**Hand-over after the customer visit**

The customer is a consumer brand that sells garden-pool equipment through DIY chains and online. We would make the product for them under contract. They want a suction pool cleaner. It runs off the pool's own filter pump, crawls over floor and walls by itself, and sends the dirt to the pool's filter. Their buyers now vacuum by hand, and no electric power may go into the water.

- Volume: 50,000 a year.
- Pumps: it must work from 4.5 m³/h; 7 m³/h is recommended. Expect about 0.2 bar of suction at the cleaner, and 0.3 bar when it is blocked.
- Travel: at least 2 m/min.
- Pools: liner or tile, up to 3 m deep, with ladders and rounded corners. It must come back down from the waterline, right itself if dropped in upside down, and leave no marks on a liner.
- Dirt: leaves, and gravel up to 12 mm that gets in, must pass through without jamming.
- Hose: floating sectional hose with soft cuffs for a 32 mm nominal spigot. The hose must not twist up. Owners haul the cleaner in by it, so allow a straight pull of 150 N.
- Handling: under 2 kg dry. People lift it full of water, about 22 N, by whatever they can grab.
- Carton: it ships assembled, standing as it does on the pool floor, without hose. Inside, the carton is 770 x 450 mm and 580 mm high.
- Life: five seasons of 150 days, three hours a day, in sun and chlorine, without rust.
- Service: the owner clears a blockage and changes wearing parts at the poolside with one screwdriver.
- Cost: €15 ex works, without hose and tooling. The shelf price is fixed, so they will trade looks for cost, but not reliability.

The designer's answer:

**Moving without a motor**

The only power is the pump's water. A turbine with gears and wheels would steer well, but it puts gear teeth and shaft seals in gritty water, and €15 leaves no room for them. A single tube shut by a pulsing diaphragm is simpler, but it stops the whole flow at each beat, and its rubber flexes every time. I choose two tubes and a loose flapper that shuts them in turn. One tube is always open, and each stopped water column jolts the cleaner a step toward the hose.

At 4.5 m³/h the water brings 1.25 kg/s. A tube 436 mm long then holds 1.25 × 0.436 = 0.55 N·s, whatever its bore. The bore sets the speed: 29 mm gives 1.9 m/s, and 2.9 m/s at 7 m³/h. A 40 mm bore would give 1.0 m/s, too close to the 0.8 m/s or so at which a 12 mm stone sinks. The tubes are therefore 34 mm outside with a 2.5 mm wall.

Longer tubes push harder, so the carton sets the limit. From the foot to the spigot's end is 678 mm along the tubes. Upright, the cleaner would stand 710 mm high. At 30° to the floor it would be about 795 mm long. At 45° it is 690 mm long and 522 mm high, and fits both ways.

The tubes must also stay at 45° with only some 25 g of lift from the floating hose. Their plastic fills 216 cm³. In PVC they would weigh about 86 g in water; in ASA, about 15 g. ASA also stands sun, so the tubes are extruded in it and sawn.

**A hammer with no pin**

Six beats a second, three hours a day for 150 days, is 9.7 million beats a season. A pin or spring would wear, so the TPU flapper has neither. Its round nose rocks in a recess between the two ports, and the seats are its stops. Each seat stands 25° from the middle and the wedge's half angle is 15°, so it swings 10° each way.

A baffle below keeps the flapper in. Its opening lies 3 mm off centre, so that the flow favours one side and starts the beat. If leaves block it, 0.3 bar on its sloping underside of 58 by 42.5 mm is about 74 N. Its upper end therefore bears under a shelf in the housing, and two rails stiffen it.

**Holding on to floor and wall**

A TPU disc lies on the floor and throttles the water that comes in round it, so that low pressure under it holds the cleaner down. It is 400 mm across, which leaves 50 mm of the carton's width. A flat sheet stiff enough not to be sucked in would not follow a rounded corner. Seventy-two hollow radial pleats let the rim bend round a corner and keep it stiff outward. The disc turns freely in a groove between a flange and a soft foot, with 1 mm of play in all, both across and along its axis.

The disc must not stop the flow. Water always enters through the pleats' open ends at the rim, through 48 small holes in the disc and through a window about 15 mm high in each side of the body.

The foot is TPU for grip and for the liner's sake, but soft plastic creeps under a screw. Four sleeves on the flange take the clamp: an estimated 570 N on 39 mm² is 15 MPa, or 18 MPa at their chamfered ends. The washers squeeze the foot by only 0.3 mm.

**Coming back from the waterline**

A dive weight slides 248 mm along a bowed strap above the tubes. On the way up a wall it stays at its low stop. When the cleaner tips over, it runs to the head and turns it down. Two stainless bars give it 11.5 cm³ × 7 g/cm³ = 80 g, or 0.8 N, in water. At its stops it clears the tube by 4.6 mm.

A hollow float rights the cleaner. It displaces 138 cm³ and weighs about 29 g, so it lifts with 1.1 N. At 3 m depth the stress in its 2 mm wall is at most about 0.03 × 25.5 / 2 = 0.4 MPa, and ASA yields near 40 MPa, so it needs no foam.

A deflector ring 320 mm across keeps the tubes off ladders and corners. On a plain wall the hose end arrives first. What comes in under the tubes, such as a step or rung, meets a bumper strap with three rollers.

**A hose that does not wind up**

A ball bearing would rust or cost too much. The spigot's shoulder runs on a PTFE washer instead. Suction of 0.2 bar inside its 36 mm bore pulls with 20 N. With friction of 0.1 at a 20 mm radius, the swivel turns with 0.04 N·m. A hose pull goes the other way, into the lip of a screwed collar. There 150 N on about 316 mm² is 0.5 MPa. The seal is only a close gap, since a leak just draws in water.

**What the moulds ask for**

At 50,000 a year nearly everything is injection moulded and self-coloured. Most rigid pieces are ASA; straps, ring and collar are PP, because they must flex, snap or strip off a core.

The body decides most. Seats split by a parting line would leak and wear the flapper, so I lay the tubes along the draw of the cores and form seats, ports and sockets in one piece. The chamber's core leaves through the back, which a cemented plate then closes. The upright screw holes lie at 45° to the cores, so they are drilled in a jig. That is an extra operation, but it avoids slanted cores.

Float, dive weight and rollers are halves welded by ultrasound. Both dive-weight shells come from one mould.

**Putting it together, and getting in again**

Back plate and tubes are cemented to the body. The flapper goes in from below, then baffle, flange, disc, foot, screws and covers. The ring slides down the tubes until its tabs lock. The head, with its swivel fitted, is cemented on, and the straps snap in last. There are no cables.

To clear a blockage, the owner takes off four covers, four screws, the foot and flange, then one more screw and the baffle. The flapper drops out. These five screws and the float's have a 3.5 mm thread and take the same screwdriver, whose tip also lifts the covers. A new disc stretches over the 126 mm foot. The collar unscrews by hand.

**Against the brief**

- Volume, 50,000 a year: the processes suit it, but it isn't shown yet. Cycle times for moulding, drilling and cementing are to be worked out.
- Flow from 4.5 m³/h, and 0.3 bar when blocked: to be tested, above all that the flapper starts itself.
- 2 m/min: to be tested. An estimated 6 to 8 mm a beat at six beats a second gives 2.2 to 2.9 m/min.
- Wall climbing, turning back, righting, ladders and corners: to be tested. I estimate 18 N of hold-down at 4.5 m³/h.
- 3 m depth: met by the float's wall; the weld's tightness is to be tested.
- No marks on a liner: to be tested. Disc and foot are soft, and the screw covers stay 1.6 mm off the floor.
- Leaves, and gravel of 12 mm: to be tested. The way is wide enough, with about 15 mm at the windows and 18 mm round the flapper, but the flapper can still close on a stone. The foot's inlet admits larger stones, which can lodge there. The treads are only 6 mm high, so coarse gravel enters from below only when the foot hops over it.
- Hose: the spigot tapers from 34 to 32 mm for the cuff. The cuff's grip, and twisting against 0.04 N·m at the swivel, are to be tested with the hose.
- 150 N pull: met along the tubes. Collar lip and thread bear less than 1 MPa. The spigot's 3 mm shoulder bends at 6 × 150 × 4.4 / (2π × 19 × 3²) = 3.7 MPa, under a tenth of ASA's yield stress, and the cemented sockets see far less.
- 22 N lift: not met. The straps' ends should hold 60 N or more, which is to be tested. The ring is the weak spot: lifted at its rim, its tabs may move 2.0 mm of their 2.5 mm catch, and a hard yank would bend it for good. If the tabs slip, the ring slides up the tubes and stays caught inside the bumper strap, but the jolt can pull the cleaner from the hand, so the ring's hub and spokes must be stiffened before release. How thick the hub's legs and how deep the spokes' keels must be, for the tabs to keep their catch in a hard yank, is still to be worked out. The model has the ring without this stiffening. People may also grab the float or the disc: the float's lug and fork, and the disc's hold in its groove, must still be calculated for 22 N.
- Carton: met, 690 x 400 x 522 mm in 770 x 450 x 580 mm.
- Under 2 kg: met, 1.7 kg estimated.
- Five seasons: to be tested, flapper and disc first. All metal is stainless.
- One screwdriver: met. One cross-head driver turns the five screws underneath and the float's; a 2.9 mm screw at the float would need a smaller one. Its tip also lifts the covers, from the inlet's side. The tip is 2.3 mm across at its end, so a slot 1.5 mm high would leave the work to a fingernail. Tilted 30°, the tip takes 2.3 × cos 30° = 2.0 mm, and 1.2 mm more to reach 1.3 mm under a cover's rim. That makes 3.2 mm, and the slots are 3.5 mm high. Above them each cover still grips all round over 1.5 mm. The tubes are cemented and cannot be changed.
- €15: not costed. Extruded tubes, plain bearings, self-coloured plastic and the shared shell mould serve it, but material, machine time, bought parts and assembly must be added up before moulds are ordered.

design.py (build123d, millimetres) builds the pieces and their assembly, and ends with product, the parts list, where each made piece names the folder of its shop programs. Its other words: bodies: what moves as one, the first standing still; joins: how the copies of a body hold; joints: a tree, each at 0 in the pose drawn; holds_by: the pair that keeps a setting, or hand, or load; stops: copies that meet at the end of a range; rolls: how it runs on the floor; order: each copy with the way it comes from, and how far; show: about six seconds of the product at work; along: threaded on before the wire is fixed; yearly: how many are made in a year; spec: the ratings, loads, sizes and flows of such a product; lead: screwed in along its way. Part 1 of 2:

FILE: design.py
"""Twin-tube suction pool cleaner with a hammer valve."""

import functools
from math import atan, cos, degrees, hypot, radians, sin, sqrt, tan

from build123d import *


# Along the tubes a place is (u, v): u up from the foot's axis, v square to it, toward the upper tube.
LEAN = 45  # tubes to floor
AXIS_Z = 32  # where the line between the tubes meets the foot's axis
DRAFT, BORE_DRAFT = 1, 0.6
PLAY = 0.2  # a side, between mouldings
LEAD_IN = 0.6
WALL, RIB = 3, 2.6
MELT_W, MELT_H = 0.6, 0.4  # the ridge that melts in an ultrasonic weld

# Drive tubes and their cemented sockets. 4.5 to 7 m3/h run at 1.9 to 2.9 m/s in the open tube's 29 mm bore.
# The tubes are of ASA, which weighs little in water: some 25 g of lift from the floating hose then hold them at their lean.
TUBE_D, TUBE_WALL, TUBE_V = 34, 2.5, 23
BODY_MOUTH, HEAD_MOUTH = 142, 530
SOCKET_D, SOCKET_DEPTH, SOCKET_PLAY, PORT_D = 40, 24, 0.1, 31
TUBE_START = BODY_MOUTH - SOCKET_DEPTH
TUBE_LENGTH = HEAD_MOUTH + SOCKET_DEPTH - TUBE_START

# Foot pad, flange and their screws
TREAD_H, SOLE_TOP, FLANGE_Z, BASE_Z = 6, 11, 19, 22
FOOT_D, GROOVE_D, FOOT_WALL = 126, 108, 4
TREADS, TREAD_W, TREAD_FROM = 18, 6, 49.5
INLET_X, INLET_L, INLET_W, INLET_R = 4, 60, 31, 10
FLANGE_D = 130
BOSS_D, BOSS_Y, BOSS_CONE = 8, 27.5, 1
FRONT_BOSS_X, REAR_BOSS_X, BAFFLE_BOSS_X = -23, 27, -36
FOOT_SCREWS = [(x, side * BOSS_Y) for x in (FRONT_BOSS_X, REAR_BOSS_X) for side in (-1, 1)]
PILOT_D, PILOT_SINK_D, PILOT_DEPTH, CLEAR_D, HEAD_ROOM_D = 2.8, 3.6, 12, 3.8, 9  # 3.5 mm tapping screw for plastics
BOSS_POCKETS, POCKET_W, POCKET_Y = ((4.8, 6.3), (10.8, 15.5)), 5, 24.8  # from and to, above a pilot's mouth; they keep the pillars from sinking
# Each foot screw tightens on a sleeve of the flange (570 N on 39 mm2); its washer then squeezes the soft foot by 6%
SLEEVE_D, SLEEVE_L, FOOT_SQUEEZE, SCREW_WASHER_D, SCREW_WASHER_T = 8, 4.7, 0.3, 11, 1
WELL_D, WELL_BOSS_D, WELL_Z = 11.4, 16, 3
COVER_D, COVER_RIM, COVER_L, COVER_WALL, COVER_GRIP = 15, 1.4, 6, 1, 0.3  # it grips all round above the slots
PRY_W, PRY_H = 5, 3.5  # takes the tip of the screws' own driver
INLET_LIP = 2.5
FLOOD_W, FLOOD_DRAFT = 10, 3  # a slot in each end of the inlet's wall

# Valve: a wedge rocks on its nose between two seats
APEX_U, NOSE_R, SEAT_ANGLE, WEDGE_ANGLE = 100, 5, 25, 15
FLAPPER_R, FLAPPER_PLAY, FLAPPER_WALL, FLAPPER_WEB = 75, 0.5, 5.5, 4
CHAMBER_W = 41.4  # at the nose; it widens from there by its draft
WAY_OUT = 63  # the flapper comes out down and back, at this angle to the floor
THROAT_U, THROAT_V, THROAT_D = 28, 21, 25  # far end of each tapered port
SWING = SEAT_ANGLE - WEDGE_ANGLE + degrees(atan(PLAY / FLAPPER_R))
BAFFLE_U, BAFFLE_T, BAFFLE_FRONT = 10, 2.5, -45  # 18 mm stay clear round the flapper: more than the side windows let in
OPENING_V, OPENING_L, OPENING_W = 3, 46, 29  # off centre, so that the flapper starts by itself
RAIL_Y, RAIL_T, RAIL_PLAY, EAR_W, PEG_H = 17.5, 2.4, 0.6, 9, 4.5
BAFFLE_TOP, SHELF_X = 63, 12  # its upper end bears under a shelf of the back plate when leaves block the opening

# Main body
BODY_W = 50
BACK_R, BACK_X, BACK_SLOPE = 65, 51, 0.65  # the curved back: radius in plan, foot, run for each mm of rise
BROW_H, BROW_OUT = 11, 2
NOTCH_X, NOTCH_Y, NOTCH_Z, NOTCH_H, BACK_TAB_L, BACK_TAB_T = 3, 23, 73, 2.4, 4, 2  # a notch in the end of each brow takes a tab of the back plate
CEMENT = 0.05  # a side, in cemented seats
WINDOW_X, WINDOW_TOP, SKIRT_W = -13, 37.3, (96, 82)
UPPER_FIN = dict(x=12, z=54, r=108, sweep=56, edge=[(-77, 25), (-40, 35), (23, 39)], tail=38)
LOWER_FIN = dict(x=-14, z=39, r=50, sweep=80, edge=[(-64, 24), (-30, 40), (31, 45)], tail=BACK_X + 0.5)
SPINE = [(108, 36), (108, 43.4), (27, 37.5), (27, 33)]  # (u, v)
WEB_W, BODY_WEBS = 34, (BODY_MOUTH - RIB / 2, 129, 117)
BODY_BARS = (135, 122, 109)
BRACKET = [(39, -88), (30, -82)]  # height and nose of the ribs that take the bumper strap; along it they are 12.7 apart
BRACKET_NOSE_W = 22
RING_SEAT_V, RING_SEAT_H, RING_SEAT_T = 13, 4, 3  # ears on the first web that key the ring's tabs and keep its legs together

# Straps and their clips
STRAP_W, STRAP_T, STRAP_EDGE, STRAP_V = 15, 4.4, 3.6, 46
TONGUE_W, PRONG_W, PRONG_L, BARB, BARB_L = 12, 3.5, 18, 1.2, 6
BAR_V, BAR_H, BAR_W, CLIP_WALL = 39, 28, 32, 2
BOW_TOP, BOW_R, BOW_END = 84, 600, 16.1
BOW_RISE = (42, 50)  # slopes of its shoulders, at the body and at the head
BUMPER = [((514, -STRAP_V), 40), ((400, -111), 500), ((265, -160), 180), ((148, -160), 75), ((80, -STRAP_V), 30)]  # corners (u, v) and radii
BUMPER_END = 35
FOOT_PRONG_W, FOOT_PRONG_L, FOOT_BARB, FOOT_BARB_L, FOOT_BARB_ANGLE = 4.5, 19, 1, 3.6, 60  # the flat tab's catch: a pull of some 60 N frees it
ROLLER_FROM_END, ROLLER_PITCH, ROLLERS = 102, 70, 3
ROLLER_D, ROLLER_W, ROLLER_WALL, DIMPLE_D = 25, 23, 2, 9
EYE_D, EYE_W, AXLE_D, AXLE_PIN_D = 21, 4, 8, 5
GUSSET_L, GUSSET_W, GUSSET_T = 24, 16, 3  # from each eye's centre into the strap, which is narrow there

# Head and swivel, from the head's mouth
HEAD_ROWS = [(21, 19.5, 20.5, 23), (30, 23, 19, 23), (40, 25.5, 15.5, 21.5), (50, 26, 15, 16.5), (61, 26.5, 18, 9.5)]  # place, radius of the middle and of a lobe, a lobe's offset
HEAD_BLEND, SADDLE = 9, 22
HEAD_WEB_W, HEAD_WEBS, HEAD_BARS = 37, (RIB / 2, 8.5, 15.5), (RIB / 2, 10, 19)
NECK_D, BEAD_D, BEAD_T, NECK_BEAD, COLLAR_FROM = 55, 61, 3, 61, 69
SEAT_D, NECK_BORE, NECK_TOP = 49.8, 45, 95
THREAD_FROM, THREAD_PITCH, THREAD_TURNS = 75, 4, 2.5  # the collar screws on like a bottle's cap
THREAD_H, THREAD_CREST, THREAD_FLANK = 0.8, 1.4, 35
# Suction of 0.2 bar inside the washer is 20 N; on PTFE at a radius of 20 the swivel then turns with 0.04 N m
WASHER_BORE, WASHER_D, WASHER_T, SKIRT_L, SHOULDER_D, SHOULDER_T = 36, 45, 1, 16, 49, 3
SKIRT_D = WASHER_BORE - 2 * PLAY
BEARING_T, BEARING_L, BEARING_WALL, BEARING_RIM = 2.5, 14, 1.8, 1.5
COLLAR_D, COLLAR_BEAD_D, LIP_T = 56, 58, 3
JOURNAL_D, SHANK_D, SPIGOT_RINGS, SPIGOT_RING_D = 43.5, 38, (113, 120, 127), 43
NOZZLE_D, NOZZLE_ROOT_D, NOZZLE_TOP, SPIGOT_WALL = 32, 34, 148, 2.4  # taper for the cuff of a 32 mm sectional pool hose
SHOULDER_Z = NECK_TOP + BEARING_T + WASHER_T
LIP_Z = SHOULDER_Z + SHOULDER_T + 3 * PLAY

# Deflector ring, about the upper tube's axis
RING_R, RING_U, RIM_W, RIM_T, RIM_TILT = 156, 178, 11, 4.5, 45
DISH_U, SPOKE_T, SPOKE_ANGLES = 164, 3, (0, 110, -110)
SPOKE = [(14, 22), (38, 14.5), (66, 10.5), (155, 4.5)]  # radius, half width
KEEL_H, KEEL_T, KEEL_RISE = 15, 3, 0.165
FLARE_FROM, FLARE_W = 138, 24  # each spoke blends into the rim
HOOD_U, HOOD_V, HOOD_W, HOOD_LIP = 152, 52, 30, 4
HUB_LEG = 50  # the hub is a U: with its tabs lifted it slides off the tubes sideways, and the ring passes over the head
TAB_W, TAB_SLIT, TAB_ROOT, RING_BARB, RING_CATCH = 9, 2, 154, 2.5, BODY_MOUTH - RIB - 0.1
PIVOT_U, PIVOT_V, CHEEK_R, CHEEKS = 186, 160, 5, ((-5.6, -3), (3, 11))
PIVOT_CLEAR_D, PIVOT_PILOT_D = CLEAR_D, PILOT_D  # the same thread as underneath, for the same screwdriver
BUSH_D, BUSH_BORE, BUSH_L = 6, 4, 6  # a stock spacer: the screw clamps it, and the float turns on it

# Float, from its pivot
FLOAT_D, FLOAT_SEAM, FLOAT_TOP, FLOAT_BOTTOM, FLOAT_WALL = 51, 62, 47, 54, 2
SEAM_D, SEAM_T, FLOAT_LIP = 52.5, 1.2, 2.5
LUG_R, LUG_T, LUG_BORE = 5.5, BUSH_L - 3 * PLAY, BUSH_D + 2 * PLAY
FLOAT_LEAN, FLOAT_FOLD = 15, 96.8  # back from upright on the rim; forward from there onto the dive weight

# Dive weight
EGG_L, EGG_D, EGG_WALL = 80, 49, 2
VENTS, VENT_PITCH, VENT_D = 11, 6, 1.6
BALLAST_L, BALLAST_T, BALLAST_H, BALLAST_Y = 36, 8, 20, 12.2
CRADLE_X, CRADLE_T, POST_D, DOWEL_D, DOWEL_H = 9, 1.4, 4.4, 2, 3
EGG_SWING = 11.9  # each way from the middle of the strap's bow: 248 mm in all
STOP_L, STOP_H, STOP_W = 3, 3, 10

# Pleated disc
DISC_D, DISC_T, DISC_FLAT_R, DISC_Z = 400, 2.8, 68, 14  # a shallow cone, so that its rim lies on the floor
HUB_W, HUB_PLAY = 4.5, 0.5
GROUPS, PLEATS, PLEAT_PITCH, DISC_TURN = 8, 9, 3.1, 7
PLEAT_FROM, PLEAT_NOSE, PLEAT_H, PLEAT_R, PLEAT_WALL, PLEAT_DRAFT = 120, 11, (5.5, 9), 2.2, 1.4, 4
BLISTER_FROM, BLISTER_H, BLISTER_R, SCALLOP = 176, 6, 14, 5
BLEED_D, BLEED_RADII, BLEED_ANGLE = 3.5, (132, 150, 168), 4.5

FAR = 400
TUBES = Plane((0, 0, AXIS_Z), x_dir=(sin(radians(LEAN)), 0, cos(radians(LEAN))), z_dir=(-cos(radians(LEAN)), 0, sin(radians(LEAN))))
TUBE_SIDE = Plane(TUBES.origin, x_dir=TUBES.z_dir, z_dir=(0, 1, 0))  # sketches in (u, v)
FLAPPER_WAY = Vector(cos(radians(WAY_OUT)), 0, -sin(radians(WAY_OUT)))
BOTH = (-1, 1)
LOW = (Align.CENTER, Align.CENTER, Align.MIN)

BOW_U = (BODY_MOUTH + HEAD_MOUTH) / 2
EGG_R = sqrt(BOW_R**2 - (EGG_L / 2 - 3) ** 2)  # it rides on its two mouths
RIM_OUT = hypot(RIM_W / 2 * cos(radians(RIM_TILT)), RIM_T / 2 * sin(radians(RIM_TILT)))
RIM_RISE = (RIM_W**2 - RIM_T**2) / 8 * sin(radians(2 * RIM_TILT)) / RIM_OUT
DISH_SLOPE = (RING_U - RIM_RISE - DISH_U) / (RING_R - RIM_OUT)
DISC_SLOPE = DISC_Z / (DISC_D / 2 - DISC_FLAT_R)


def at(u, v=0, y=0):
    return TUBES.from_local_coords((v, y, u))


def run(depth, angle=BORE_DRAFT):
    """What a draft gains over a depth."""
    return depth * tan(radians(angle))


def turned(*profile):
    """A solid about Z through the corners (r, z)."""
    with BuildPart() as part:
        with BuildSketch(Plane.XZ):
            Polygon(*profile, align=None)
        revolve(axis=Axis.Z)
    return part.part


def pin(d, root, tip, draft=BORE_DRAFT, mouth=0):
    """A pin or a cored hole along Z, d across at its tip and wider toward its root, with a chamfered mouth there."""
    r, way = d / 2 + run(abs(tip - root), draft), 1 if tip > root else -1
    lead = [(r + mouth, root), (r, root + way * mouth)] if mouth else [(r, root)]
    return turned((0, root), *lead, (d / 2, tip), (0, tip))


def web(outline, thick=RIB):
    """A rib on XY with this outline, thinner toward both sides for the mould that parts at y = 0."""
    reach = outline.bounding_box().max.Y + 1
    with BuildPart() as part:
        with BuildSketch(Plane.YZ):
            Polygon(*diamond(thick, reach), align=None)
        extrude(amount=FAR, both=True)
        extrude(outline, amount=thick, both=True, mode=Mode.INTERSECT)
    return part.part


def diamond(thick, reach):
    edge = thick / 2 - run(reach)
    return [(-reach, -edge), (0, -thick / 2), (reach, -edge), (reach, edge), (0, thick / 2), (-reach, edge)]


def oval(length, width, x=0):
    with BuildSketch() as sketch:
        with Locations((x, 0)):
            Ellipse(length / 2, width / 2)
    return sketch.sketch


def outline(*corners):
    with BuildSketch() as sketch:
        Polygon(*corners, align=None)
    return sketch.sketch


def socket_web(width):
    """A rib that ties the two sockets together."""
    return web(outline((-TUBE_V, -width / 2), (TUBE_V, -width / 2), (TUBE_V, width / 2), (-TUBE_V, width / 2)))


def socket_bore():
    """A tube's cemented seat, from its mouth at z = 0."""
    return pin(TUBE_D + SOCKET_PLAY, 0, SOCKET_DEPTH, mouth=LEAD_IN)


def strap_slot(width, length, mouth=0):
    """The drafted way for a strap's end, tight at z = 0 and wider toward z = length, where it has a lead-in."""
    with BuildPart() as part:
        for z, lead in ((-1, 0), (length - mouth, 0), (length, mouth))[:3 if mouth else 2]:
            with BuildSketch(Plane.XY.offset(z)):
                Rectangle(STRAP_T + 2 * (PLAY + run(z) + lead), width + 2 * (PLAY + run(z) + lead))
        loft(ruled=True)
    return part.part


def clip(bars):
    """Three bars and a spine over the upper socket, round a closed sleeve that keeps a tongue's barbs shut until they are out."""
    low, high = min(bars), max(bars)
    half, roof = TONGUE_W / 2 + 2 * PLAY + CLIP_WALL, STRAP_V + STRAP_T / 2 + 2 * PLAY + CLIP_WALL
    with BuildPart() as part:
        with Locations(*[(0, 0, u) for u in bars]):
            add(web(oval(BAR_H, BAR_W, BAR_V)))
        with BuildSketch(Plane.XY.offset(low)):
            Polygon((BAR_V, -half), (roof, -half), (roof + run(half, DRAFT), 0), (roof, half), (BAR_V, half), align=None)
            with Locations((roof, 0)):
                Rectangle(WALL, RIB)
        extrude(amount=high - low)
    return part.part


def wedge(radius, angle, length):
    """A V with a round nose at the origin, opening toward -x."""
    s, c = sin(radians(angle)), cos(radians(angle))
    with BuildSketch() as sketch:
        with BuildLine():
            nose = ThreePointArc((radius * s, -radius * c), (radius, 0), (radius * s, radius * c))
            Polyline(nose @ 1, (radius * s - length * c, radius * c + length * s), (radius * s - length * c, -radius * c - length * s), nose @ 0)
        make_face()
    return sketch.sketch


def back(inset=0):
    """All that lies before the body's curved, sloping back."""
    low = -BASE_Z
    with BuildPart() as part:
        with BuildSketch(Plane.XY.offset(low)):
            with Locations((BACK_X - BACK_R + (BASE_Z - low) * BACK_SLOPE, 0)):
                Circle(BACK_R - inset)
                Rectangle(FAR / 2, 2 * (BACK_R - inset), align=(Align.MAX, Align.CENTER))
        extrude(amount=FAR / 2, dir=(-BACK_SLOPE, 0, 1))
    return part.part


def chamber_half(u):
    """Half the valve chamber's width."""
    return CHAMBER_W / 2 + run(APEX_U - u)


@functools.cache
def chamber():
    """The valve chamber between its two seats, open toward the foot."""
    with BuildPart() as part:
        extrude(TUBE_SIDE * Pos(APEX_U, 0) * wedge(NOSE_R + PLAY, SEAT_ANGLE, FAR / 2), amount=BODY_W / 2, both=True, taper=BORE_DRAFT)
        with BuildSketch(TUBES * Plane.YZ):
            Polygon(*[(side * chamber_half(u), u) for side, u in ((-1, -APEX_U), (1, -APEX_U), (1, TUBE_START), (-1, TUBE_START))], align=None)
        extrude(amount=FAR / 2, both=True, mode=Mode.INTERSECT)
    return part.part


def port(side, wall=0):
    """The tapered way from a seat to its tube; with wall, its outside."""
    with BuildPart() as part:
        with BuildSketch(TUBES.offset(THROAT_U)):
            with Locations((side * THROAT_V, 0)):
                Circle(THROAT_D / 2 + wall)
        with BuildSketch(TUBES.offset(TUBE_START)):
            with Locations((side * TUBE_V, 0)):
                Circle((SOCKET_D if wall else PORT_D) / 2)
        loft()
    return part.part


def fin_plan(edge, tail, **_):
    with BuildSketch() as sketch:
        with BuildLine():
            left, right = ThreePointArc(*edge), ThreePointArc(*[(a, -b) for a, b in edge])
            ThreePointArc(left @ 1, (tail, 0), right @ 1)
            Line(left @ 0, right @ 0)
        make_face()
    return sketch.sketch


def fin(x, z, r, sweep, edge, tail):
    """A fin along the body's sides: level behind x, swept up before it on radius r; edge and tail give its plan."""
    section = Plane((x, 0, z), x_dir=(0, 1, 0), z_dir=(1, 0, 0)) * outline(*diamond(WALL, SKIRT_W[0] / 2))
    with BuildPart() as part:
        revolve(section, Axis((x, 0, z + r), (0, 1, 0)), sweep)
        extrude(section, amount=tail - x + 1, dir=(1, 0, 0))
        extrude(fin_plan(edge, tail), amount=FAR, mode=Mode.INTERSECT)
        add(back(WALL), mode=Mode.INTERSECT)
    return part.part


def fin_tail(z, edge, tail, **_):
    """The same fin where it runs round the back plate."""
    half = RIB / 2 - run(tail - BACK_X / 2)
    with BuildPart() as part:
        with BuildSketch(Plane.XZ):
            Polygon((0, z - half - run(tail)), (tail + 1, z - half), (tail + 1, z + half), (0, z + half + run(tail)), align=None)
        extrude(amount=BACK_R, both=True)
        extrude(fin_plan(edge, tail), amount=FAR, mode=Mode.INTERSECT)
    return part.part


def skirt():
    """The wide lower part round the side windows, up to the lower fin."""
    top, front = LOWER_FIN["z"], WINDOW_X - RIB
    with BuildPart() as part:
        for x in (-BACK_R, BACK_R):
            with BuildSketch(Plane.YZ.offset(x)):
                low, high = (width / 2 - run(x, DRAFT) for width in SKIRT_W)
                Polygon((-low, BASE_Z), (low, BASE_Z), (high, top), (-high, top), align=None)
        loft()
        with BuildSketch():
            Polygon((front - run(BACK_R), 0), (front, -BACK_R), (FLANGE_D, -BACK_R), (FLANGE_D, BACK_R), (front, BACK_R), align=None)
        extrude(amount=top, mode=Mode.INTERSECT)
    return part.part


def window():
    """The tunnel from side to side through which water comes in above the disc."""
    grow = run(SKIRT_W[0] / 2)
    with BuildPart() as part:
        with BuildSketch(Plane.XZ) as side:
            Polygon((WINDOW_X + grow, 0), (FLANGE_D, 0), (FLANGE_D, WINDOW_TOP - grow), (WINDOW_X + grow, WINDOW_TOP - grow), align=None)
            fillet(side.vertices().group_by(Axis.Y)[-1].sort_by(Axis.X)[0], WALL)
        extrude(amount=BACK_R, both=True, taper=-BORE_DRAFT)
    return part.part


def pillar(x, side):
    """A screw boss that leans on the body's side, from the base up to the lower fin."""
    r = BOSS_D / 2
    with BuildPart() as part:
        with BuildSketch(Plane.XY.offset(BASE_Z)):
            with BuildLine():
                cap = ThreePointArc((x - r, side * BOSS_Y), (x, side * (BOSS_Y + r + PLAY)), (x + r, side * BOSS_Y))
                Polyline(cap @ 1, (x + r + PLAY / 2, side * CHAMBER_W / 2), (x - r - PLAY / 2, side * CHAMBER_W / 2), cap @ 0)
            make_face()
        if x > LOWER_FIN["x"]:
            extrude(amount=LOWER_FIN["z"] - BASE_Z, dir=(0, 0, 1))
            add(back(WALL), mode=Mode.INTERSECT)
        else:
            extrude(amount=LOWER_FIN["z"] - BASE_Z + 10, dir=(0, 0, 1))
            with Locations(Plane.XZ * Pos(LOWER_FIN["x"], LOWER_FIN["z"] + LOWER_FIN["r"])):
                Cylinder(LOWER_FIN["r"], FAR, mode=Mode.SUBTRACT)
    return part.part


def ear_notch():
    """Room for the baffle's two ears, across the body's underside."""
    with BuildPart() as part:
        with Locations((BAFFLE_BOSS_X, 0, BASE_Z - 1)):
            Box(EAR_W + 1, 2 * BOSS_Y + EAR_W + 1, BAFFLE_T + 1, align=LOW)
    return part.part


def boss_cone(grow=0):
    """The cone under a screw pillar that centres the flange; with grow, its seat there."""
    r, low = BOSS_D / 2 - PLAY + grow, -BOSS_CONE
    return turned((0, 0), (r, 0), (r + 1.1 * low, low), (0, low))


# Where each pilot hole begins
BODY_PILOTS = [(x, y, BASE_Z - BOSS_CONE) for x, y in FOOT_SCREWS] + [(BAFFLE_BOSS_X, side * BOSS_Y, BASE_Z + BAFFLE_T) for side in BOTH]


def boss_pockets():
    """Core out each screw pillar from the side."""
    with BuildPart() as part:
        for x, y, z in BODY_PILOTS:
            side = 1 if y > 0 else -1
            for low, high in BOSS_POCKETS:
                with BuildSketch(Plane((x, side * POCKET_Y, z + (low + high) / 2), x_dir=(1, 0, 0), z_dir=(0, side, 0))):
                    Rectangle(POCKET_W, high - low)
                extrude(amount=BOSS_D, taper=-BORE_DRAFT)
    return part.part


def clip_slot():
    """The way for the upper strap's lower tongue."""
    low = min(BODY_BARS) - RIB / 2
    return TUBES * Pos(STRAP_V, 0, low) * strap_slot(TONGUE_W, max(BODY_BARS) + RIB / 2 - low, LEAD_IN)


def bracket_catch(z):
    """Where along the bumper strap the barbs catch under the bracket's rib at this height."""
    return ((z - RIB / 2 - AXIS_Z) + (STRAP_V - STRAP_T / 2 - 2 * PLAY) * cos(radians(LEAN))) / sin(radians(LEAN))


def bracket():
    """Two ribs that take the bumper strap's flat tab, each with a square face for its barbs underneath."""
    root = BAFFLE_FRONT - 2
    with BuildPart() as part:
        for z, nose in BRACKET:
            with Locations((0, 0, z)):
                add(web(outline((root, BODY_W / 2 - 0.5), (nose + 3, BRACKET_NOSE_W / 2), (nose, 0), (nose + 3, -BRACKET_NOSE_W / 2), (root, 0.5 - BODY_W / 2))))
            with BuildSketch(TUBE_SIDE * Pos(bracket_catch(z), STRAP_T / 2 - STRAP_V)):
                Polygon((0, 0), (0, -STRAP_T), (STRAP_T + 2, -STRAP_T), (2, 0), align=None)
            extrude(amount=STRAP_W / 2 + WALL, both=True)
    return part.part


def bracket_slot():
    mouth = bracket_catch(BRACKET[0][0]) + 4 * RIB
    return TUBES * Pos(-STRAP_V, 0, mouth) * Rot(180, 0, 0) * strap_slot(STRAP_W - PLAY, mouth - BUMPER_END + 2)


def notches():
    """The notch in the end of each brow."""
    with BuildPart() as part:
        with Locations(*[(NOTCH_X, side * (NOTCH_Y + WALL), NOTCH_Z) for side in BOTH]):
            Box(BACK_X, 2 * WALL, NOTCH_H, align=(Align.MIN, Align.CENTER, Align.CENTER))
    return part.part


def body_sockets():
    return [TUBES * Pos(side * TUBE_V, 0, BODY_MOUTH) * Rot(180, 0, 0) * socket_bore() for side in BOTH]


def ring_seat(edge, grow=0):
    """A pair of bars across the body's mouth, one each side of the ring's tabs; edge is half their section, as (y, u)."""
    start = TAB_W / 2 + PLAY - grow
    with BuildPart() as part:
        for v in (start, -RING_SEAT_V - grow):
            with BuildSketch(Plane.YZ.offset(v)):
                Polygon(*edge, *[(-y, u) for y, u in edge[-2:0:-1]], align=None)
            extrude(amount=RING_SEAT_V + grow - start)
    return TUBES * part.part


LEG_Y, SEAT_TOP = TUBE_D / 2 + RIB + 2 * PLAY, BODY_MOUTH + RING_SEAT_H


def ring_seat_room():
    """The room for the hub's legs between the ears."""
    return ring_seat([(0, BODY_MOUTH - run(LEG_Y)), (LEG_Y, BODY_MOUTH), (LEG_Y, SEAT_TOP - LEAD_IN), (LEG_Y + LEAD_IN, SEAT_TOP), (LEG_Y + LEAD_IN, SEAT_TOP + 1), (0, SEAT_TOP + 1)], 0.1)


@functools.cache
def housing():
    """The valve housing with a brow along each shoulder, and the skirt round the side windows, back to the sloping back."""
    with BuildPart() as part:
        extrude(TUBE_SIDE * Pos(APEX_U, 0) * wedge(NOSE_R + PLAY + WALL, SEAT_ANGLE, 150), amount=BODY_W / 2, both=True, taper=DRAFT)
        with BuildSketch():  # draft for the back plate
            Polygon(*[(x, side * (BODY_W / 2 - run(x))) for x, side in ((-FAR, -1), (BACK_R, -1), (BACK_R, 1), (-FAR, 1))], align=None)
        extrude(amount=FAR, both=True, mode=Mode.INTERSECT)
        top = NOSE_R + PLAY + WALL - run(BODY_W / 2, DRAFT) - PLAY
        seat = Plane(at(APEX_U), x_dir=(0, 1, 0), z_dir=(cos(radians(LEAN - SEAT_ANGLE)), 0, -sin(radians(LEAN - SEAT_ANGLE))))
        for side in BOTH:
            with BuildSketch(seat):
                y = side * BODY_W / 2
                Polygon((y - side, top), (y + side * PLAY, top), (y + side * BROW_OUT, top - BROW_H), (y - side, top - BROW_H - 1), align=None)
            extrude(amount=100, dir=seat.z_dir)
        add(skirt())
        add(back(), mode=Mode.INTERSECT)
        split(bisect_by=Plane.XY.offset(BASE_Z))
    return part.part


@functools.cache
def body_moulding():
    """The valve body as it leaves the mould. Seats, nose recess, ports and sockets are one piece, without a seam."""
    with BuildPart() as part:
        add(housing())
        add(back(WALL), mode=Mode.INTERSECT)
        # Ports and sockets, the webs between them, the spine and the upper strap's clip
        for side in BOTH:
            add(port(side, WALL))
            with Locations(TUBES * Pos(side * TUBE_V, 0, TUBE_START)):
                Cylinder(SOCKET_D / 2, SOCKET_DEPTH, align=LOW)
        with Locations(*[TUBES * Pos(0, 0, u) for u in BODY_WEBS]):
            add(socket_web(WEB_W))
        add(ring_seat([(0, BODY_MOUTH - RIB - 0.1), (LEG_Y + RING_SEAT_T, BODY_MOUTH - RIB + 0.15), (LEG_Y + RING_SEAT_T, SEAT_TOP), (0, SEAT_TOP)]))
        add(ring_seat_room(), mode=Mode.SUBTRACT)
        extrude(TUBE_SIDE * outline(*SPINE), amount=RIB / 2, both=True)
        add(TUBES * clip(BODY_BARS))
        # Fins, the bumper strap's bracket, the windows and the screw pillars
        add([fin(**UPPER_FIN), fin(**LOWER_FIN), bracket()])
        add(window(), mode=Mode.SUBTRACT)
        add([pillar(x, side) for x in (FRONT_BOSS_X, REAR_BOSS_X, BAFFLE_BOSS_X) for side in BOTH])
        with Locations(*[(x, y, BASE_Z) for x, y in FOOT_SCREWS]):
            add(boss_cone())
        # Water ways and slots
        add(chamber(), mode=Mode.SUBTRACT)
        add([port(side) for side in BOTH] + body_sockets(), mode=Mode.SUBTRACT)
        add([ear_notch(), clip_slot(), bracket_slot(), notches(), boss_pockets()], mode=Mode.SUBTRACT)
    return part.part


@functools.cache
def make_valve_body():
    """Its cores draw along the tubes, so the upright pilot holes are drilled"""
    r, sink = PILOT_D / 2, PILOT_SINK_D / 2
    with BuildPart() as part:
        add(body_moulding())
        with Locations(*BODY_PILOTS):
            add(turned((0, 0), (sink, 0), (r, sink - r), (r, PILOT_DEPTH), (0, PILOT_DEPTH + 0.6 * r)), mode=Mode.SUBTRACT)
    return part.part


BACK_FOOT = Plane((BACK_X, 0, BASE_Z + PLAY), z_dir=(run(1), 0, 1))  # the back plate's lower edge: drafted, and clear of the flange


@functools.cache
def make_back_plate():
    """Closes the way by which the chamber's core leaves the body, and is cemented on"""
    with BuildPart() as part:
        add([housing(), fin_tail(**UPPER_FIN), fin_tail(**LOWER_FIN)])
        add(back(WALL), mode=Mode.SUBTRACT)
        split(bisect_by=BACK_FOOT)
        # Two tabs locate it in the brows' notches
        with BuildSketch(Plane.YZ.offset(NOTCH_X + BACK_TAB_L + WALL + 1)):
            with Locations(*[(side * (NOTCH_Y + CEMENT + BACK_TAB_T / 2), NOTCH_Z) for side in BOTH]):
                Rectangle(BACK_TAB_T, NOTCH_H - 2 * CEMENT)
        extrude(amount=-BACK_TAB_L - 1, taper=DRAFT)
        # The shelf over the baffle's upper end
        with BuildPart():
            with BuildSketch(Plane.YZ.offset(SHELF_X)):
                with Locations((0, BAFFLE_TOP + PLAY + RIB / 2)):
                    Rectangle(CHAMBER_W, RIB - PLAY)
            extrude(amount=BACK_X - SHELF_X, taper=-BORE_DRAFT)
            add(back(WALL / 2), mode=Mode.INTERSECT)
    return part.part


def baffle_section(drop=0, past=0):
    """The line of the baffle's upper face from front to back, as (x, z)."""
    top = BASE_Z + BAFFLE_T
    knee = at(BAFFLE_U).X - (at(BAFFLE_U).Z - top) * tan(radians(LEAN))
    shift = drop * tan(radians(LEAN / 2))
    return [(BAFFLE_FRONT - past, top - drop), (knee + shift, top - drop), (knee + shift + 50 + past, top - drop + 50 + past)]


@functools.cache
def make_baffle():
    """Narrows the inlet and keeps the flapper in."""
    half = chamber_half(APEX_U - FLAPPER_R) - PLAY
    rise = at(BAFFLE_U).Z - at(BAFFLE_U).X - BASE_Z
    end, r = (BACK_X - WALL - rise * BACK_SLOPE) / (1 + BACK_SLOPE), (BACK_R - WALL) * (1 + BACK_SLOPE)
    rail_end = BAFFLE_TOP - BASE_Z - rise
    with BuildPart() as part:
        with BuildSketch(Plane.XZ):
            Polygon(*baffle_section(), *baffle_section(BAFFLE_T)[::-1], align=None)
        extrude(amount=CHAMBER_W, both=True)
        # Its sides follow the chamber, its upper edge the back wall
        with BuildSketch(Plane.XY.offset(BASE_Z)):
            with Locations((end - r, 0)):
                Circle(r)
            Rectangle(FLANGE_D, 2 * half, mode=Mode.INTERSECT)
            with Locations((at(BAFFLE_U, OPENING_V).X, 0)):
                RectangleRounded(OPENING_L * sin(radians(LEAN)), OPENING_W, 5, mode=Mode.SUBTRACT)
        extrude(amount=55, taper=BORE_DRAFT, mode=Mode.INTERSECT)
        # Two rails under the flapper's thick end run the whole way up, and stiffen the plate beside its opening
        with BuildPart():
            for side in BOTH:
                with BuildSketch(Plane.XY.offset(BASE_Z)):
                    with Locations(((BAFFLE_FRONT + 1 + rail_end) / 2, side * RAIL_Y)):
                        Rectangle(rail_end - BAFFLE_FRONT - 1, RAIL_T + 0.6)
                extrude(amount=55, taper=BORE_DRAFT)
            with BuildSketch(Plane.XZ):
                Polygon(*baffle_section(1, 5), (FAR, 0), (BAFFLE_FRONT - 5, 0), align=None)
                with Locations((at(APEX_U).X, at(APEX_U).Z)):
                    Circle(FLAPPER_R + RAIL_PLAY)
            extrude(amount=FAR, both=True, mode=Mode.SUBTRACT)
        split(bisect_by=Plane.XY.offset(BAFFLE_TOP), keep=Keep.BOTTOM)
        # One ear takes the screw, the other has a peg
        with BuildSketch(Plane.XY.offset(BASE_Z)):
            with Locations((BAFFLE_BOSS_X, 0)):
                SlotCenterToCenter(2 * BOSS_Y, EAR_W, rotation=90)
        extrude(amount=BAFFLE_T)
        with Locations((BAFFLE_BOSS_X, BOSS_Y)):
            add(pin(PILOT_D - 0.3, BASE_Z + BAFFLE_T, BASE_Z + BAFFLE_T + PEG_H, DRAFT))
        with Locations((BAFFLE_BOSS_X, -BOSS_Y, BASE_Z)):
            Cylinder(CLEAR_D / 2, BAFFLE_T, align=LOW, mode=Mode.SUBTRACT)
    return part.part


@functools.cache
def make_flapper():
    """The hammer: a wedge cored from both sides down to a middle web. It turns about Z."""
    nose, wide = (chamber_half(APEX_U - x) - FLAPPER_PLAY for x in (-2 * NOSE_R, FLAPPER_R + 1))
    with BuildPart() as part:
        with BuildSketch() as face:
            add(wedge(NOSE_R, WEDGE_ANGLE, 2 * FLAPPER_R))
            Circle(FLAPPER_R, mode=Mode.INTERSECT)
            fillet(face.vertices().group_by(Axis.X)[0], 1)
        extrude(amount=wide, both=True, taper=BORE_DRAFT)
        with BuildSketch(Plane.XZ):  # its sides follow the chamber's
            Polygon((2 * NOSE_R, -nose), (2 * NOSE_R, nose), (-FLAPPER_R - 1, wide), (-FLAPPER_R - 1, -wide), align=None)
        extrude(amount=FLAPPER_R, both=True, mode=Mode.INTERSECT)
        chamfer([edge for k in (0, -1) for edge in part.faces().sort_by(Axis.Z)[k].edges()], 0.5)
        with BuildSketch(mode=Mode.PRIVATE) as pocket:
            nose_r = 2
            with Locations((-(nose_r + FLAPPER_WALL - NOSE_R) / sin(radians(WEDGE_ANGLE)), 0)):
                add(wedge(nose_r, WEDGE_ANGLE, 2 * FLAPPER_R))
            Circle(FLAPPER_R - FLAPPER_WALL, mode=Mode.INTERSECT)
            fillet(pocket.vertices().group_by(Axis.X)[0], 3)
        for side in BOTH:
            extrude(Plane((0, 0, side * wide), x_dir=(1, 0, 0), z_dir=(0, 0, -side)) * pocket.sketch, amount=wide - FLAPPER_WEB / 2, taper=DRAFT, mode=Mode.SUBTRACT)
            add(pin(NOSE_R - 1.5, side * wide, side * FLAPPER_WEB / 2, DRAFT), mode=Mode.SUBTRACT)
    return part.part


def inlet(grow=0):
    with BuildSketch() as sketch:
        with Locations((INLET_X, 0)):
            RectangleRounded(INLET_L + 2 * grow, INLET_W + 2 * grow, INLET_R + grow)
    return sketch.sketch


@functools.cache
def make_flange():
    thick = BASE_Z - FLANGE_Z
    with BuildPart() as part:
        Cylinder(FLANGE_D / 2, thick, align=LOW)
        fillet(part.edges().sort_by(Axis.Z)[-1], 1.2)
        extrude(inlet(2 + PLAY), amount=thick, mode=Mode.SUBTRACT)
        with Locations(*FOOT_SCREWS):
            add(turned((0, 0), (SLEEVE_D / 2 + run(SLEEVE_L), 0), (SLEEVE_D / 2, 0.3 - SLEEVE_L), (SLEEVE_D / 2 - 0.3, -SLEEVE_L), (0, -SLEEVE_L)))
            add([Pos(0, 0, thick) * boss_cone(PLAY / 2), pin(CLEAR_D, thick, -SLEEVE_L)], mode=Mode.SUBTRACT)
        with Locations((BAFFLE_BOSS_X, -BOSS_Y)):  # room for the baffle screw's head
            Cylinder(HEAD_ROOM_D / 2, thick, align=LOW, mode=Mode.SUBTRACT)
    return part.part


def flood_slots():
    """The hollow between sole and flange floods, vents and drains through these."""
    with BuildPart() as part:
        with BuildSketch(Plane.XY.offset(SOLE_TOP)):
            with Locations(*[(INLET_X + end * INLET_L / 2, 0) for end in BOTH]):
                Rectangle(FLOOD_W, FLOOD_W)
        extrude(amount=BASE_Z - SOLE_TOP, taper=-FLOOD_DRAFT)
    return part.part


@functools.cache
def make_foot_pad():
    """Sole with treads, and the hub that the disc turns on."""
    rim, hub = FOOT_D / 2, GROOVE_D / 2
    with BuildPart() as part:
        add(turned((0, TREAD_H), (rim, TREAD_H), (rim, SOLE_TOP - 1), (rim - 1, SOLE_TOP), (hub, SOLE_TOP), (hub - 0.1, FLANGE_Z - LEAD_IN), (hub - LEAD_IN, FLANGE_Z),
                   (hub - FOOT_WALL + 0.3, FLANGE_Z), (hub - FOOT_WALL, SOLE_TOP), (0, SOLE_TOP)))
        with BuildSketch(Plane.XY.offset(TREAD_H)):
            with PolarLocations((TREAD_FROM + rim - 1) / 2, TREADS):
                SlotOverall(rim - 1 - TREAD_FROM, TREAD_W)
        extrude(amount=-TREAD_H, taper=5)
        extrude(Pos(0, 0, SOLE_TOP) * inlet(WALL), amount=FLANGE_Z - SOLE_TOP, taper=DRAFT)
        extrude(Pos(0, 0, FLANGE_Z) * inlet(2), amount=INLET_LIP, taper=DRAFT)
        with Locations(*FOOT_SCREWS):
            add(turned((0, WELL_Z), (WELL_BOSS_D / 2 - 0.3, WELL_Z), (WELL_BOSS_D / 2, TREAD_H), (WELL_BOSS_D / 2, SOLE_TOP), (WELL_BOSS_D / 2 - 0.2, FLANGE_Z), (0, FLANGE_Z)))
        extrude(Pos(0, 0, TREAD_H) * inlet(0.3), amount=BASE_Z - TREAD_H, taper=DRAFT, mode=Mode.SUBTRACT)
        add(flood_slots(), mode=Mode.SUBTRACT)
        with Locations(*FOOT_SCREWS):
            add(pin(WELL_D, WELL_Z, FLANGE_Z - SLEEVE_L - FOOT_SQUEEZE, draft=0, mouth=0.4), mode=Mode.SUBTRACT)
            add(pin(SLEEVE_D + PLAY, FLANGE_Z, TREAD_H, draft=0, mouth=0.4), mode=Mode.SUBTRACT)
            with Locations((0, 0, WELL_Z)):
                Box(PRY_W, WELL_BOSS_D + 1, PRY_H, align=LOW, mode=Mode.SUBTRACT)  # the screwdriver's tip gets under the cover's rim here
    return part.part


@functools.cache
def make_screw_cover():
    """A plug with a rim that stops it and lifts it out; a thumb presses it in with some 30 N."""
    r = (WELL_D + COVER_GRIP) / 2
    with BuildPart() as part:
        add(turned((0, -COVER_RIM), (COVER_D / 2 - 0.4, -COVER_RIM), (COVER_D / 2, 0.4 - COVER_RIM), (COVER_D / 2, 0), (r, 0), (r, COVER_L - 1), (r - 0.4, COVER_L),
                   (r - COVER_WALL, COVER_L), (r - COVER_WALL - 0.2, 0), (0, 0)))
    return part.part


def disc_z(r):
    """Height of the disc's underside."""
    return (DISC_D / 2 - r) * DISC_SLOPE


def pleat(inset):
    """One pleat along +x, as a solid down through the disc; with inset, the groove under it."""
    rim, start = DISC_D / 2, PLEAT_FROM + PLEAT_NOSE
    near, far = Vector(start, 0, disc_z(start) + DISC_T + PLEAT_H[0] - PLEAT_R), Vector(rim, 0, DISC_T + PLEAT_H[1] - PLEAT_R)
    way = (far - near).normalized()
    nose = Plane((PLEAT_FROM + 2.5 * inset, 0, disc_z(PLEAT_FROM) + DISC_T), z_dir=(PLEAT_H[0], 0, -PLEAT_NOSE))
    with BuildPart() as part:
        section = Plane(near - way * 2 * PLEAT_NOSE, x_dir=way.cross(Vector(0, 1, 0)), z_dir=way) * wedge(PLEAT_R - inset, PLEAT_DRAFT, PLEAT_H[1] + 2 + inset)
        extrude(section, amount=rim - PLEAT_FROM + PLEAT_NOSE + 3 + inset, dir=way)
        split(bisect_by=nose)
    return part.part


def blister(inset):
    """The hump at the rim between two groups of pleats."""
    near, far = Vector(BLISTER_FROM, 0, disc_z(BLISTER_FROM) + DISC_T), Vector(DISC_D / 2, 0, DISC_T + BLISTER_H)
    with BuildPart() as part:
        with Locations(Plane(near, x_dir=(0, 1, 0), z_dir=far - near) * Pos(0, -BLISTER_R, -6)):
            Cylinder(BLISTER_R - inset, DISC_D / 2 - BLISTER_FROM + 12 + inset, align=LOW, rotation=(0, 0, -90))
    return part.part


@functools.cache
def disc_form(top):
    """All that lies under the disc's upper face (top) or under its lower face."""
    bore, edge, lift = GROOVE_D / 2 + 2 * HUB_PLAY, DISC_D / 2 + 12, DISC_T * top
    hub_z = FLANGE_Z - HUB_PLAY if top else SOLE_TOP + HUB_PLAY
    with BuildPart() as part:
        add(turned((0, -30), (edge, -30), (edge, disc_z(edge) + lift), (DISC_FLAT_R, DISC_Z + lift), (bore + HUB_W + 1, DISC_Z + lift), (bore + HUB_W - 1, hub_z), (0, hub_z)))
        fold, hump = pleat(0 if top else PLEAT_WALL), blister(0 if top else DISC_T - 0.4)
        step = 360 / GROUPS
        add([Rot(0, 0, step * g + PLEAT_PITCH * (k - (PLEATS - 1) / 2)) * fold for g in range(GROUPS) for k in range(PLEATS)] + [Rot(0, 0, step * (g + 0.5)) * hump for g in range(GROUPS)])
    return part.part


def disc_plan():
    """The scalloped rim, the hole for the foot and the bleed holes."""
    rim, step = DISC_D / 2, 360 / GROUPS
    group, hump = PLEAT_PITCH * PLEATS / 2, 3.8

    def polar(r, angle):
        return r * cos(radians(angle)), r * sin(radians(angle))

    with BuildSketch() as sketch:
        with BuildLine():
            for g in range(GROUPS):
                a, b = step * g, step * (g + 0.5)
                ThreePointArc(polar(rim, a - group), polar(rim, a), polar(rim, a + group))
                Line(polar(rim, a + group), polar(rim - SCALLOP, b - hump))
                ThreePointArc(polar(rim - SCALLOP, b - hump), polar(rim, b), polar(rim - SCALLOP, b + hump))
                Line(polar(rim - SCALLOP, b + hump), polar(rim, a + step - group))
        make_face()
        Circle(GROOVE_D / 2 + HUB_PLAY, mode=Mode.SUBTRACT)
        with Locations(*[polar(r, step * (g + 0.5) + side * BLEED_ANGLE) for g in range(GROUPS) for r in BLEED_RADII for side in BOTH]):
            Circle(BLEED_D / 2, mode=Mode.SUBTRACT)
    return sketch.sketch


@functools.cache
def make_pleated_disc():
    with BuildPart() as part:
        add(disc_form(True))
        extrude(disc_plan(), amount=40, both=True, mode=Mode.INTERSECT)
        add(disc_form(False), mode=Mode.SUBTRACT)
    return part.part


@functools.cache
def make_drive_tube():
    with BuildPart() as part:
        with BuildSketch():
            Circle(TUBE_D / 2)
            Circle(TUBE_D / 2 - TUBE_WALL, mode=Mode.SUBTRACT)
        extrude(amount=TUBE_LENGTH)
    return part.part


def head_section(middle, lobe, offset):
    """A round middle with a lobe toward each tube, blended."""
    x = ((middle + HEAD_BLEND) ** 2 - (lobe + HEAD_BLEND) ** 2 + offset**2) / (2 * offset)
    blend, centre = Vector(x, sqrt((middle + HEAD_BLEND) ** 2 - x**2)), Vector(offset, 0)
    a, b = blend.normalized() * middle, centre + (blend - centre).normalized() * lobe
    valley = blend + ((a + b) / 2 - blend).normalized() * HEAD_BLEND
    with BuildSketch() as sketch:
        with BuildLine():
            for way in BOTH:
                for side in BOTH:
                    ThreePointArc(*[(way * p.X, side * p.Y) for p in (a, valley, b)])
                ThreePointArc((way * b.X, b.Y), (way * (offset + lobe), 0), (way * b.X, -b.Y))
                ThreePointArc((a.X, way * a.Y), (0, way * middle), (-a.X, way * a.Y))
        make_face()
    return sketch.sketch


def head_loft():
    """The head's flowing middle, from both sockets to the round neck."""
    with BuildPart() as part:
        loft([Pos(0, 0, z) * head_section(*sizes) for z, *sizes in HEAD_ROWS])
        with BuildSketch(Plane.YZ):
            edge = SADDLE + run(NECK_D, DRAFT)
            Polygon((-NECK_D, edge), (0, SADDLE), (NECK_D, edge), (NECK_D, 0), (-NECK_D, 0), align=None)
        extrude(amount=FAR, both=True, mode=Mode.SUBTRACT)
    return part.part


def head_bore():
    """The neck's bore, down to the saddle between the tubes."""
    r, floor = NECK_BORE / 2, SADDLE + WALL
    bowl = [(min(middle - WALL, r - run(NECK_TOP - z)), z) for z, middle, *_ in HEAD_ROWS[1:3]]
    return turned((0, floor), (bowl[0][0] - 2.5, floor), *bowl, (r, NECK_TOP - 0.3), (r + 0.3, NECK_TOP), (0, NECK_TOP))


def head_way(side):
    """One tube's seat, and the way on from it that turns toward the neck."""
    rows = [(SOCKET_DEPTH, PORT_D / 2, TUBE_V), *[(z, lobe - WALL - 0.7, offset) for z, _, lobe, offset in HEAD_ROWS[1:4]], (HEAD_ROWS[4][0], 8, 13)]
    with BuildPart() as part:
        for z, r, offset in rows:
            with BuildSketch(Plane.XY.offset(z)):
                with Locations((offset, 0)):
                    Circle(r)
        loft(ruled=True)
        with Locations((TUBE_V, 0)):
            add(socket_bore())
    return part.part if side > 0 else part.part.rotate(Axis.Z, 180)


def head_clip_slot(side):
    end = max(HEAD_BARS) + RIB / 2
    return Pos(side * STRAP_V, 0, end) * Rot(180, 0, 0) * strap_slot(TONGUE_W, end, LEAD_IN)


def bead(d, z, root_d, thick=BEAD_T):
    """A round-edged ring about Z, standing out from root_d."""
    with BuildPart() as part:
        with BuildSketch(Plane.XZ):
            with BuildLine():
                crest = ThreePointArc(((d - thick) / 2, z - thick / 2), (d / 2, z), ((d - thick) / 2, z + thick / 2))
                Polyline(crest @ 1, (root_d / 2 - 1, z + thick / 2 + 0.1), (root_d / 2 - 1, z - thick / 2 - 0.1), crest @ 0)
            make_face()
        revolve(axis=Axis.Z)
    return part.part


THREAD_SLOPE = tan(radians(THREAD_FLANK))


def thread(root, way, start):
    """The swivel's thread, standing out from the radius root (way 1) or in from it (-1)."""
    crest, foot = THREAD_CREST / 2, THREAD_CREST / 2 + (THREAD_H + 0.3) * THREAD_SLOPE
    with BuildPart() as part:
        with BuildSketch(Plane.XZ):
            Polygon((root - 0.3 * way, start - foot), (root + (THREAD_H - 0.05) * way, start - crest), (root + THREAD_H * way, start + crest), (root - 0.3 * way, start + foot), align=None)
        sweep(path=Edge.make_helix(THREAD_PITCH, THREAD_PITCH / 2, root, (0, 0, start)), is_frenet=True)
    return [Pos(0, 0, k * THREAD_PITCH / 2) * Rot(0, 0, 180 * k) * part.part for k in range(round(2 * THREAD_TURNS))]


@functools.cache
def make_head():
    seat = SEAT_D / 2
    with BuildPart() as part:
        add(turned((0, NECK_BEAD - 1), (NECK_D / 2, NECK_BEAD - 1), (NECK_D / 2, COLLAR_FROM), (seat, COLLAR_FROM), (seat, NECK_TOP - LEAD_IN), (seat - LEAD_IN / 2, NECK_TOP), (0, NECK_TOP)))
        add(thread(seat, 1, THREAD_FROM))
        add(head_loft())
        add(bead(BEAD_D, NECK_BEAD, NECK_D - 2))
        with PolarLocations(TUBE_V, 2):
            Cylinder(SOCKET_D / 2, SADDLE + 1, align=LOW)
        with Locations(*[(0, 0, z) for z in HEAD_WEBS]):
            add(socket_web(HEAD_WEB_W))
        add([clip(HEAD_BARS), Rot(0, 0, 180) * clip(HEAD_BARS)])
        add(head_bore(), mode=Mode.SUBTRACT)
        for side in BOTH:
            add([head_way(side), head_clip_slot(side)], mode=Mode.SUBTRACT)
    return part.part


COLLAR_BORE_R = SEAT_D / 2 + THREAD_H + PLAY


def collar_bore():
    """The collar's inside: wide for the thread, then close round the neck's end."""
    seat, lip, end = SEAT_D / 2 + PLAY, JOURNAL_D / 2 + 1.5 * PLAY, THREAD_FROM + THREAD_PITCH * (THREAD_TURNS + 0.5)
    return turned((0, COLLAR_FROM), (COLLAR_BORE_R + 0.5, COLLAR_FROM), (COLLAR_BORE_R + run(end - COLLAR_FROM, 0.7), COLLAR_FROM + 0.3), (COLLAR_BORE_R, end), (seat + run(LIP_Z - end), end + 2),
                  (seat, LIP_Z), (lip + 0.3, LIP_Z), (lip, LIP_Z + 0.3), (lip, LIP_Z + LIP_T), (0, LIP_Z + LIP_T))


@functools.cache
def make_swivel_collar():
    """A union nut: unscrewed by hand, it frees spigot, washer and bearing ring."""
    r, top = COLLAR_D / 2, LIP_Z + LIP_T
    under = THREAD_CREST + (THREAD_H - PLAY) * THREAD_SLOPE  # its thread bears under the head's
    with BuildPart() as part:
        add(turned((0, COLLAR_FROM), (r, COLLAR_FROM), (r - 0.3, LIP_Z + 0.5), (r - 3, top), (0, top)))
        add([bead(BEAD_D, COLLAR_FROM + BEAD_T / 2 + 0.6, COLLAR_D - 1), bead(COLLAR_BEAD_D, LIP_Z - 2, COLLAR_D - 2, 2)])
        add(collar_bore(), mode=Mode.SUBTRACT)
        add(thread(COLLAR_BORE_R, -1, THREAD_FROM - under - 0.02))
    return part.part


def bearing_bore():
    r, low = SKIRT_D / 2 + PLAY, BEARING_T - BEARING_L
    return turned((0, low), (r + run(BEARING_L), low), (r, BEARING_T - 0.4), (r + 0.3, BEARING_T), (0, BEARING_T))


@functools.cache
def make_bearing_ring():
    """Lies on the neck's end, guides the spigot's skirt and carries the thrust washer."""
    sleeve, pilot, low = SKIRT_D / 2 + PLAY + BEARING_WALL, NECK_BORE / 2 - PLAY / 2, BEARING_T - BEARING_L
    with BuildPart() as part:
        add(turned((0, low), (sleeve, low), (sleeve + run(BEARING_L), -BEARING_RIM), (pilot - 0.4, -BEARING_RIM), (pilot, 0.4 - BEARING_RIM), (pilot, 0),
                   (SHOULDER_D / 2, 0), (SHOULDER_D / 2, BEARING_T), (0, BEARING_T)))
        add(bearing_bore(), mode=Mode.SUBTRACT)
    return part.part

def thrust_washer():
    """Carries the spigot against the suction."""
    with BuildPart() as part:
        with BuildSketch():
            Circle(WASHER_D / 2)
            Circle(WASHER_BORE / 2, mode=Mode.SUBTRACT)
        extrude(amount=WASHER_T)
    return part.part


def spigot_bore():
    low, step = SHOULDER_Z - SKIRT_L, SPIGOT_RINGS[-1] - 2
    skirt, nozzle = SKIRT_D / 2 - SPIGOT_WALL, NOZZLE_D / 2 - SPIGOT_WALL
    return turned((0, low), (skirt + 1, low), (skirt + run(step - low), low + 2), (skirt, step), (nozzle + 0.6, step + 4), (nozzle + 0.3, NOZZLE_TOP), (0, NOZZLE_TOP))


@functools.cache
def make_hose_spigot():
    low, top, skirt, shank = SHOULDER_Z - SKIRT_L, SHOULDER_Z + SHOULDER_T, SKIRT_D / 2, SHANK_D / 2
    with BuildPart() as part:
        add(turned((0, low), (skirt - LEAD_IN, low), (skirt - run(SKIRT_L), low + LEAD_IN), (skirt, SHOULDER_Z), (SHOULDER_D / 2, SHOULDER_Z), (SHOULDER_D / 2, top),
                   (shank + 0.5, top + 0.15), (shank, top + 0.65), (shank, SPIGOT_RINGS[-1] + 0.5), (NOZZLE_ROOT_D / 2, SPIGOT_RINGS[-1] + 3),
                   (NOZZLE_D / 2, NOZZLE_TOP - LEAD_IN), (NOZZLE_D / 2 - LEAD_IN, NOZZLE_TOP), (0, NOZZLE_TOP)))
        add([bead(SPIGOT_RING_D, z, SHANK_D, 2) for z in SPIGOT_RINGS[:-1]] + [bead(SPIGOT_RING_D - 2, SPIGOT_RINGS[-1] - 1, SHANK_D, 2)])
        add(bead(JOURNAL_D, LIP_Z + LIP_T - LEAD_IN, SHANK_D, RIB))  # runs in the collar's lip
        add(spigot_bore(), mode=Mode.SUBTRACT)
    return part.part


def dish(low, high):
    """The shallow cone that the spokes lie in, between two heights over its middle face."""
    edge = RING_R + 1
    return turned((0, DISH_U + low), (edge, DISH_U + low + edge * DISH_SLOPE), (edge, DISH_U + high + edge * DISH_SLOPE), (0, DISH_U + high))


def arch(x, r, end, low):
    """A U round x with its ends at end, from low up to the rim and wider toward there."""
    with BuildPart() as part:
        with BuildSketch(Plane.XY.offset(low)):
            with BuildLine():
                bow = ThreePointArc((x, -r), (x + r, 0), (x, r))
                Polyline(bow @ 1, (end, r), (end, -r), bow @ 0)
            make_face()
        extrude(amount=RING_U - low, taper=-BORE_DRAFT)
    return part.part


def hub_way():
    """The room in the hub for both tubes and, under the hood, for the upper strap."""
    with BuildPart() as part:
        add(arch(0, TUBE_D / 2 + PLAY, -HUB_LEG - 5, BODY_MOUTH))
        add(arch(HOOD_V - TUBE_V, HOOD_W / 2 - RIB, 0, BODY_MOUTH))
    return part.part


def slit():
    """The gap beside a locking tab."""
    high = TAB_ROOT - BODY_MOUTH
    with BuildPart() as part:
        extrude(outline((-TAB_SLIT / 2, 0), (TAB_SLIT / 2, 0), (TAB_SLIT / 2 - run(high), high), (run(high) - TAB_SLIT / 2, high)), amount=RIB, both=True)
    return part.part


def fork_pocket():
    """Cores out the fork's thick cheek from below."""
    with BuildPart() as part:
        with BuildSketch(Plane.XY.offset(DISH_U)):
            with Locations((PIVOT_V - TUBE_V, sum(CHEEKS[1]) / 2)):
                RectangleRounded(CHEEK_R + 2, 3.6, 1)
        extrude(amount=PIVOT_U - DISH_U - PIVOT_CLEAR_D, taper=DRAFT)
    return part.part


def pivot_holes():
    near, far = CHEEKS[0][0] - PLAY, CHEEKS[1][1] + PLAY
    with BuildPart() as part:
        with Locations(Plane((PIVOT_V - TUBE_V, 0, PIVOT_U), z_dir=(0, 1, 0))):
            add(turned((0, near), (PIVOT_CLEAR_D / 2, near), (PIVOT_CLEAR_D / 2, 0), (PIVOT_PILOT_D / 2, 0), (PIVOT_PILOT_D / 2, far), (0, far)))
    return part.part


def flare():
    """The blend from a spoke's end into the rim."""
    (near, wide), (far, narrow) = SPOKE[-2:]
    half, end = wide + (narrow - wide) * (FLARE_FROM - near) / (far - near), sqrt(far**2 - (FLARE_W / 2) ** 2)
    with BuildSketch() as sketch:
        with BuildLine():
            for way in BOTH:
                TangentArc((FLARE_FROM, way * half), (end, way * FLARE_W / 2), tangent=(1, 0))
            ThreePointArc((end, FLARE_W / 2), (far + 0.5, 0), (end, -FLARE_W / 2))
            Line((FLARE_FROM, half), (FLARE_FROM, -half))
        make_face()
    return sketch.sketch
